**Background**
Screening laboratories store, dilute and spin thousands of small liquid samples. They need a single-use 384-well deep-well plate that works with their existing robots, sealers, stackers and centrifuges.

**Goals**
- Each well holds 200 µL with at least 3 mm free below the seal.
- The last 5 µL in a well stands at least 1 mm deep, within reach of a pipette tip.
- Every well seals separately with film, heat-sealed foil or a silicone mat. Sealing rims are at least 0.7 mm wide, in one plane parallel to the base within 0.75 mm.
- Plates stack under any of these closures, shift no more than 0.5 mm to either side, and lift off freely.
- Users can see which way round the plate lies.
- Ex-works cost is below $0.60 at 500,000 plates a year.

**Constraints**
- Base outline to ANSI/SLAS 1: 127.76 x 85.48 mm, ±0.25 mm, unbroken. Flange to ANSI/SLAS 3: 2.41 ±0.38 mm high, at least 1.27 mm wide.
- Wells to ANSI/SLAS 4: 16 x 24 at 4.5 mm, the first centred 12.13 mm from the left edge and 8.99 mm from the back.
- From 3 mm above the base, the body stays within 124.5 x 82.3 mm for lids and grippers.
- Height at most 28 mm; empty mass at most 100 g.
- Heat sealers press with 440 N at 170 °C for 3 s. Mats measure 118 x 78 mm and stand 1 mm above the plate.
- Centrifuge: 4,000 g, full of liquid at 1.2 g/ml, on a flat carrier without a pad.
- Storage at -80 °C; empty autoclaving at 121 °C for 20 minutes; contact with DMSO, 70% ethanol and bleach.
- The maker is a clean-room plastics moulder with one press free for 5,000 hours a year. Its hot runners have no shut-off valves, so every feed point leaves a stub to cut off.

---

**What presses on the plate**

The standards fix the outline, the flange and the well centres. I am free to choose the well shape, everything under the wells, and the way the load reaches the base.

Two loads matter. The heat sealer presses with 440 N from above. The centrifuge is far worse. I expect a plate of about 87 g, and the liquid adds 384 x 0.2 ml x 1.2 g/ml = 92 g. At 4,000 g, 0.179 kg x 4,000 x 9.81 is 7.0 kN.

The material comes first, because it limits the stresses. Polystyrene softens near 100 °C, so the autoclave rules it out. Polycarbonate survives the autoclave but not DMSO. Cyclic olefin copolymer survives both, but a plate of this volume would weigh about 98 g in it. At $0.60 a plate the resin could cost about $6 a kilogram at most, with everything else free, and it costs well above that. Medical polypropylene bears the heat and the chemicals and is much cheaper, though whether its price fits is still to be costed. It yields at about 30 MPa.

**200 µL on a 4.5 mm grid**

A 3.7 mm mouth leaves a 0.8 mm rim between wells. Round wells would give easier pins to grind, but they waste the corners of the grid. With this mouth and the full 28 mm of height, a round well holds only about 190 µL below the 3 mm of headroom. A 3.8 mm mouth would just reach 200 µL, and would use up all the height and all the rim allowance. I choose square wells, 21 mm deep, with 0.4 mm corner radii to limit wicking.

Each wall has 0.5° of draft. One degree would free the pins more easily, but at this depth it would cut the volume below the headroom to about 185 µL. With 0.5° the well holds 247 µL to the brim, and 200 µL stands 3.5 mm below the seal. The dividers grow from 0.8 mm at the rim to 1.14 mm where the floor begins.

On a flat floor, 5 µL would spread over 11 mm² and stand 0.45 mm deep. A four-sided pyramid at 45°, ending in a 0.4 mm flat, raises that to about 1.35 mm. The underside repeats each pyramid, so the floor stays 0.9 mm thick. A flat underside at the same level would leave about 2.4 mm of plastic at the edges of each floor, which would cool slowly and sink.

The floor tips sit 3 mm above the resting plane. Adding 0.9 mm of floor and 21 mm of well gives a height of 24.9 mm.

**From the rims to the base**

A solid border round the wells would be the simplest way to the base. It would add about 28 g, taking the plate to some 115 g, and would be several millimetres thick. Instead, a deck joins the well block to a hanging skirt, with an open channel between them. The deck is 1.3 mm thick at its border and 2.1 mm inside a step that stacking needs.

The skirt's inside has 1° of draft and its outside 1.5°, so it thickens from 1.3 mm at the deck to 1.5 mm at the foot. The steeper outside puts 0.4 mm of the wall directly over the resting face; with 1° it would be half that. At 2° the body would exceed the 82.3 mm limit near the flange.

Sixteen ribs bridge the channel, five on each long side and three on each short side. Each continues a divider, so the load passes straight from one to the other. They are 1.4 mm thick at the deck, 1.0 mm at the bottom edge and 22.2 mm high. Their combined section is 16 x 22.2 x 1.2 = 426 mm². The sealer's 440 N puts about 1 MPa of shear on them. The 7.0 kN of the spin would put 16.5 MPa on them if they carried it alone, against a shear yield of about 17 MPa. That is too close, and the block would also sag in the middle.

The block therefore needs support from the carrier. Resting it on the carrier all the time would spoil stacking, because it would land on the plate below before the foot could drop over that plate's deck. So I run the same ribs on under the wells, five across and three along, and end them 0.6 mm above the resting plane. I estimate that the block sags that far at about 1,500 g, still to be tested. Beyond that the ribs stand on the carrier.

The same 0.6 mm is all the depth there is for stacking. A recess in the foot that fits over the deck below would hold a bare plate. On a 1 mm mat, though, the foot would hang 0.4 mm above the deck, and the plate could slide 2.7 mm lengthwise and 1.7 mm across. A deeper recess would need higher ribs, which would support the block too late in the centrifuge.

So the outer ends of the ribs hold the stack. From 0.4 mm outside a mat's outline to the foot they reach the resting plane, and the deck steps down 0.8 mm at that outline to make room for them. They close round a mat, or round the raised deck of a bare plate, with 0.4 mm of play a side, while the ribs between them rest on top. The foot keeps a recess 0.6 mm high and 0.2 mm a side larger than the deck, which leaves room over the lower border for slight warping and for film that hangs over the step. The well tips stay 2.4 mm above the raised deck. Nothing latches, so only weight holds a stack together.

For orientation I cut the two front corners of the upper body, 8 x 8 mm and 7 mm deep. A notch in the flange would break the standard outline.

**Getting 384 pins out**

At this volume the plate is one injection moulding. A separate well block and frame would need a second mould and a joining step, which work against the price. I expect a 30 s cycle: 500,000 x 30 s is about 4,170 hours, so one cavity on the one press is enough.

The tool pulls straight and parts at the resting plane, which keeps the main parting line's flash off the sealing rims. The fixed half forms the underside. The moving half carries the 384 polished pins, each about six widths long. Ejector pins would mark the narrow rims, so a stripper plate round the well pins pushes on the deck and all the rims together. The channel is 2.4 to 3 mm wide along the long sides, which leaves that much steel in the tool.

Uneven filling would bend the pins. One central gate leaves the melt about 65 mm to travel to the corner of the block. Four gates, at 63 x 36 mm spacing, cut the longest run in the block to about 37 mm. They enter from below at divider crossings, so melt runs from thick sections to thin rims. The price is four stubs to trim. A jig with 3 mm drills cuts them back until their edges lie about 0.3 mm above the well tips, clear of anything the plate stands on.

There are no bought parts and no assembly. The plate is moulded, stripped, trimmed, cooled flat, leak-tested, stacked and bagged.

**Check against the brief**

- Volume and headroom: met, 200 µL with 3.5 mm free.
- Last 5 µL: met by geometry, about 1.35 mm deep.
- Rim width: met, 0.8 mm. Parallelism within 0.75 mm: to be tested, also after autoclaving.
- Separate sealing: each well has its own closed rim, and a mat covers them all. Tightness between neighbouring wells isn't shown yet, and needs a leak test with film, foil and mat.
- Outline, flange and well positions: met as drawn. The flange is 2.41 mm high and at least 1.6 mm wide. Moulded tolerances are to be tested.
- Body: met as drawn, about 124.15 x 82.15 mm at 3 mm above the base, against 124.5 x 82.3 mm. Only 0.15 mm is left across the width for moulding, so the shrinkage allowance has to be settled on trial mouldings.
- Height and mass: met, 24.9 mm and 87 g.
- Orientation: met by the two cut corners.
- Heat sealing: about 0.17 MPa on the rims and 1 MPa in the ribs, so strength is met cold. The softened rims at 170 °C are to be tested.
- Centrifuge: to be tested. Spread over the foot's 870 mm², 7.0 kN is 8 MPa, but the ends of the middle ribs and the foot's inner edge beside them may pass yield and be burnished. The margin is small. How the load divides between ribs and foot has to be worked out before release; if these places do pass yield, they need thicker rib ends and a wider resting face.
- Stacking on bare, filmed, foiled or matted plates: met as drawn, 0.4 mm to either side, with free lift-off. That leaves 0.1 mm a side for moulded tolerances, which are to be tested.
- Temperature and chemicals: polypropylene suits the autoclave and the liquids. It is brittle at -80 °C, so handling when frozen is to be tested.
- Press time: 4,170 of 5,000 hours at the expected cycle, to be tested.
- Cost: not costed. Polypropylene, the single piece and the hollow border serve it; trimming four gates works against it. Resin, press time, trimming, testing, packing and the mould's share must be priced and added up against $0.60 before the tool is ordered.

The ribs are about as thick as the skirt, and the deck inside its step is thicker, so slight sinks may show on the skirt and on the deck round the well block. They lie outside the well rims.

design.py (build123d, millimetres) builds the pieces and their assembly, and ends with product, the parts list, where each made piece names the folder of its shop programs. Its other words: bodies: what moves as one, the first standing still; order: each copy with the way it comes from, and how far; carries: the load of its use; yearly: how many are made in a year; spec: the ratings, loads, sizes and flows of such a product.

FILE: design.py
from math import radians, sqrt, tan

from build123d import *


# Foot: ANSI/SLAS 1 footprint with the short flange of ANSI/SLAS 3
FOOT_L, FOOT_W, FOOT_H, FOOT_R = 127.76, 85.48, 2.41, 3.18
RECESS_H, STACK_PLAY = 0.6, 0.2  # recess that clears the deck's border on the plate below

# Deck and skirt; a standard microplate lid goes over them
DECK_L, DECK_W, DECK_R = 123, 81, 1.7
MAT_L, MAT_W, DECK_STEP = 118, 78, 0.8  # inside a mat's outline the deck stands higher than its border
HEIGHT = 24.9
WALL = 1.3
DRAFT, SKIRT_DRAFT = 1, 1.5  # the skirt thickens downward, and its outside stands on the foot
EDGE_R = 0.3
CORNER_CUT, CORNER_DEPTH = 8, 7  # two cut corners tell which way round the plate lies

# Wells: ANSI/SLAS 4, with A1 at 12.13 and 8.99 from the edges of the foot
COLUMNS, ROWS, PITCH = 24, 16, 4.5
MOUTH, WELL_R = 3.7, 0.4
WELL_DEPTH, WELL_DRAFT = 21, 0.5  # 200 microlitres and headroom under a seal
V_ANGLE, V_FLAT = 45, 0.4  # pyramid floor
FLOOR, TIP_BASE, TIP_H = 0.9, 4, 1.4  # the underside follows each floor

# Well block, and the ribs that tie it to the skirt
BLOCK_RIM, BLOCK_R, BLOCK_Z = 0.8, 1.4, 1.7
RIB_ROOT, RIB_DRAFT = 1.4, 0.5
SIDE_RIBS, SIDE_RIB_PITCH = 5, 5 * PITCH
END_RIBS, END_RIB_PITCH = 3, 6 * PITCH
RIB_Z = RECESS_H  # the ribs run on under the wells, and come down on a centrifuge's flat carrier
STOP_T, STOP_L, STOP_PLAY = 0.8, 3, 0.4  # rib ends that close round the mat or raised deck below

# Four gate marks under wall crossings, trimmed to lie above the well tips
GATE_D, GATE_DRAFT = 2, 3
GATE_PITCH_X, GATE_PITCH_Y = 14 * PITCH, 8 * PITCH
TRIM_D, TRIM_ANGLE = 3, 118

GRID_L, GRID_W = COLUMNS * PITCH, ROWS * PITCH
BORDER_Z = HEIGHT - DECK_STEP
DECK_Z = BORDER_Z - WALL
APEX_Z = HEIGHT - WELL_DEPTH
TIP_Z = APEX_Z - FLOOR
VALLEY_Z = TIP_Z + TIP_H


def hanging(length, width, top, depth, taper, radius=0):
    """A rectangular block that hangs from the height top and narrows downward."""
    with BuildPart() as block:
        with BuildSketch():
            Rectangle(length, width)
        extrude(amount=depth, taper=taper)
        if radius:
            fillet(block.edges().group_by(Axis.Z)[1], radius)
    return block.part.moved(Location((0, 0, top), (180, 0, 0)))


def skirt_form(inset, draft):
    """The drafted body with its two cut corners, smaller all round by inset at the deck."""
    spread = HEIGHT * tan(radians(draft)) - inset
    side = CORNER_CUT * sqrt(2) + 2 * inset
    corner = hanging(2 * side, side, HEIGHT, CORNER_DEPTH + inset, DRAFT)
    with BuildPart() as form:
        with BuildSketch():
            RectangleRounded(DECK_L + 2 * spread, DECK_W + 2 * spread, DECK_R + spread)
        extrude(amount=BORDER_Z - inset, taper=draft)
        for end in (-1, 1):
            with Locations((end * DECK_L / 2, -DECK_W / 2)):
                add(corner, rotation=(0, 0, end * 45), mode=Mode.SUBTRACT)
    return form.part


def rim_form():
    """The raised middle of the deck, as large as a mat, with its front corners cut like the skirt's."""
    with BuildPart() as rim:
        with BuildSketch(Plane.XY.offset(BORDER_Z)) as outline:
            Rectangle(MAT_L, MAT_W)
            chamfer(outline.vertices().group_by(Axis.Y)[0], CORNER_CUT - 2)
        extrude(amount=DECK_STEP, taper=DRAFT)
        fillet(rim.edges().group_by(Axis.Z)[-1], EDGE_R)
    return rim.part


def outside_form():
    """Foot flange, skirt and deck as one solid."""
    with BuildPart() as outside:
        with BuildSketch():
            RectangleRounded(FOOT_L, FOOT_W, FOOT_R)
        extrude(amount=FOOT_H, taper=DRAFT)
        add(skirt_form(0, SKIRT_DRAFT))
        for level in (FOOT_H, BORDER_Z):
            fillet(outside.edges().filter_by_position(Axis.Z, level - EDGE_R, level + EDGE_R), EDGE_R)
        add(rim_form())
    return outside.part


def hollow_form():
    """The room inside the skirt and under the wells, less the well block and the ribs."""
    block = hanging(GRID_L + 2 * BLOCK_RIM, GRID_W + 2 * BLOCK_RIM, DECK_Z, DECK_Z - BLOCK_Z, RIB_DRAFT, BLOCK_R)
    side_rib = hanging(RIB_ROOT, FOOT_W, DECK_Z, DECK_Z - RIB_Z, RIB_DRAFT)
    end_rib = hanging(FOOT_L, RIB_ROOT, DECK_Z, DECK_Z - RIB_Z, RIB_DRAFT)
    with BuildPart() as hollow:
        add(skirt_form(WALL, DRAFT))
        add(block, mode=Mode.SUBTRACT)
        with BuildSketch():
            RectangleRounded(GRID_L, GRID_W, BLOCK_R - BLOCK_RIM)
        extrude(amount=VALLEY_Z, taper=DRAFT)
        with GridLocations(SIDE_RIB_PITCH, 0, SIDE_RIBS, 1):
            add(side_rib, mode=Mode.SUBTRACT)
        with GridLocations(0, END_RIB_PITCH, 1, END_RIBS):
            add(end_rib, mode=Mode.SUBTRACT)
        fillet([edge for edge in hollow.edges() if edge.center().Z > 2 * VALLEY_Z], EDGE_R)
    return hollow.part


def recess_form():
    """The step inside the foot that clears the deck's border on the plate below."""
    with BuildPart() as recess:
        with BuildSketch():
            RectangleRounded(DECK_L + 2 * STACK_PLAY, DECK_W + 2 * STACK_PLAY, DECK_R + STACK_PLAY)
        extrude(amount=RECESS_H, taper=DRAFT)
        fillet(recess.edges().group_by(Axis.Z)[-1], EDGE_R)
    return recess.part


def well_form():
    """One well: a tapered square with round corners, ending in a pyramid."""
    spread = V_FLAT + 2 * WELL_DEPTH * tan(radians(V_ANGLE))
    with BuildPart() as well:
        add(hanging(MOUTH, MOUTH, HEIGHT, WELL_DEPTH, WELL_DRAFT, WELL_R))
        add(hanging(spread, spread, HEIGHT, WELL_DEPTH, V_ANGLE), mode=Mode.INTERSECT)
    return well.part


def gate_form():
    """What is left of one sprue: a short stub, dished by the trimming drill."""
    point = TRIM_D / 2 / tan(radians(TRIM_ANGLE / 2))
    with BuildPart() as gate:
        with BuildSketch(Plane.XY.offset(VALLEY_Z)):
            Circle(GATE_D / 2)
        extrude(amount=-TIP_H, taper=GATE_DRAFT)
        with Locations((0, 0, TIP_Z + point / 2)):
            Cone(TRIM_D / 2, 0, point, mode=Mode.SUBTRACT)
    return gate.part


def make_plate():
    with BuildPart() as plate:
        add(outside_form())
        # Ribbed underside, stacking recess and gate marks
        add(hollow_form(), mode=Mode.SUBTRACT)
        add(recess_form(), mode=Mode.SUBTRACT)
        side_stop = hanging(STOP_T, STOP_L, 2 * RIB_Z, 2 * RIB_Z, RIB_DRAFT)
        end_stop = hanging(STOP_L, STOP_T, 2 * RIB_Z, 2 * RIB_Z, RIB_DRAFT)
        with GridLocations(SIDE_RIB_PITCH, MAT_W + 2 * STOP_PLAY + STOP_L, SIDE_RIBS, 2):
            add(side_stop)
        with GridLocations(MAT_L + 2 * STOP_PLAY + STOP_L, END_RIB_PITCH, 2, END_RIBS):
            add(end_stop)
        with GridLocations(GATE_PITCH_X, GATE_PITCH_Y, 2, 2):
            add(gate_form())
        # Wells and their floors
        tip, well = hanging(TIP_BASE, TIP_BASE, VALLEY_Z, TIP_H, V_ANGLE), well_form()
        with GridLocations(PITCH, PITCH, COLUMNS, ROWS):
            add(tip)
            add(well, mode=Mode.SUBTRACT)
    return plate.part


if __name__ == "__main__":
    plate = make_plate()
    assembly = Compound(children=[
        Location((0, 0, 0)) * plate,  # Plate-1
    ])

GRIP = [0, -DECK_W / 2 - HEIGHT / 2 * tan(radians(SKIRT_DRAFT)), HEIGHT / 2]  # middle of the front skirt

product = {
    "name": "384 deep well plate, square wells, V bottom",
    "yearly": 500000,
    "pieces": {"Plate": {"folder": "plate", "material": "PP medical", "finish": "translucent white plastic"}},
    "bodies": {"plate": ["Plate-1"]},
    "order": [{"put": ["Plate-1"]}],
    "carries": [{"on": ["Plate-1"], "newtons": 440}],  # heat sealer's platen
    "spec": {
        "size": [FOOT_L, FOOT_W, HEIGHT],
        "grams": 87,
        "mates": [["Plate-1", "SBS plate"], ["Plate-1", "SBS top"], ["Plate-1", "wells 384"]],
        "wetted": ["Plate-1"],
        "meets": ["water", "ethanol", "DMSO", "bleach", "autoclave"],
        "range_c": [-80, 121],
        "rcf": 4000,  # full, on a flat carrier with no pad: from about 1500 the ribs under the wells bear on it
        "acts": [
            {"act": "plate grip", "mate": "robot gripper", "grip": "Plate-1", "at": GRIP,
             "by": ["skirt and ribs"], "curve": [[0, 0], [0.015, 10], [0.03, 20]], "source": "worked"},
            {"act": "lift", "mate": "bench", "grip": "Plate-1", "at": GRIP,
             "by": ["weight"], "curve": [[0, 0], [0.5, 0.85], [30, 0.85]], "source": "worked"},
            {"act": "plate in nest", "mate": "SBS nest", "grip": "Plate-1", "at": GRIP,
             "by": ["weight"], "curve": [[0, 0.85], [5, 0.85]], "source": "worked"},  # out of a nest with no spring
            {"act": "plate lid", "mate": "SBS lid", "hold": "Plate-1", "at": [0, 0, HEIGHT],
             "by": ["weight of the lid"], "curve": [[0, 0], [0.5, 0.2], [6.5, 0.2]], "source": "worked"},
            {"act": "roll film on", "mate": "sealing film", "hold": "Plate-1", "at": [0, 0, HEIGHT],
             "by": ["rolling drag", "adhesive"], "curve": [[0, 0], [5, 2], [120, 2], [125, 0]], "source": "usual values"},  # a roller held down with 30 N
            {"act": "seal peel", "mate": "sealing film", "hold": "Plate-1", "at": [-GRID_L / 2, GRID_W / 2, HEIGHT],
             "by": ["adhesive"], "curve": [[0, 0], [5, 18], [10, 8], [115, 8], [120, 18], [125, 0]], "source": "usual values"},
        ],
    },
}
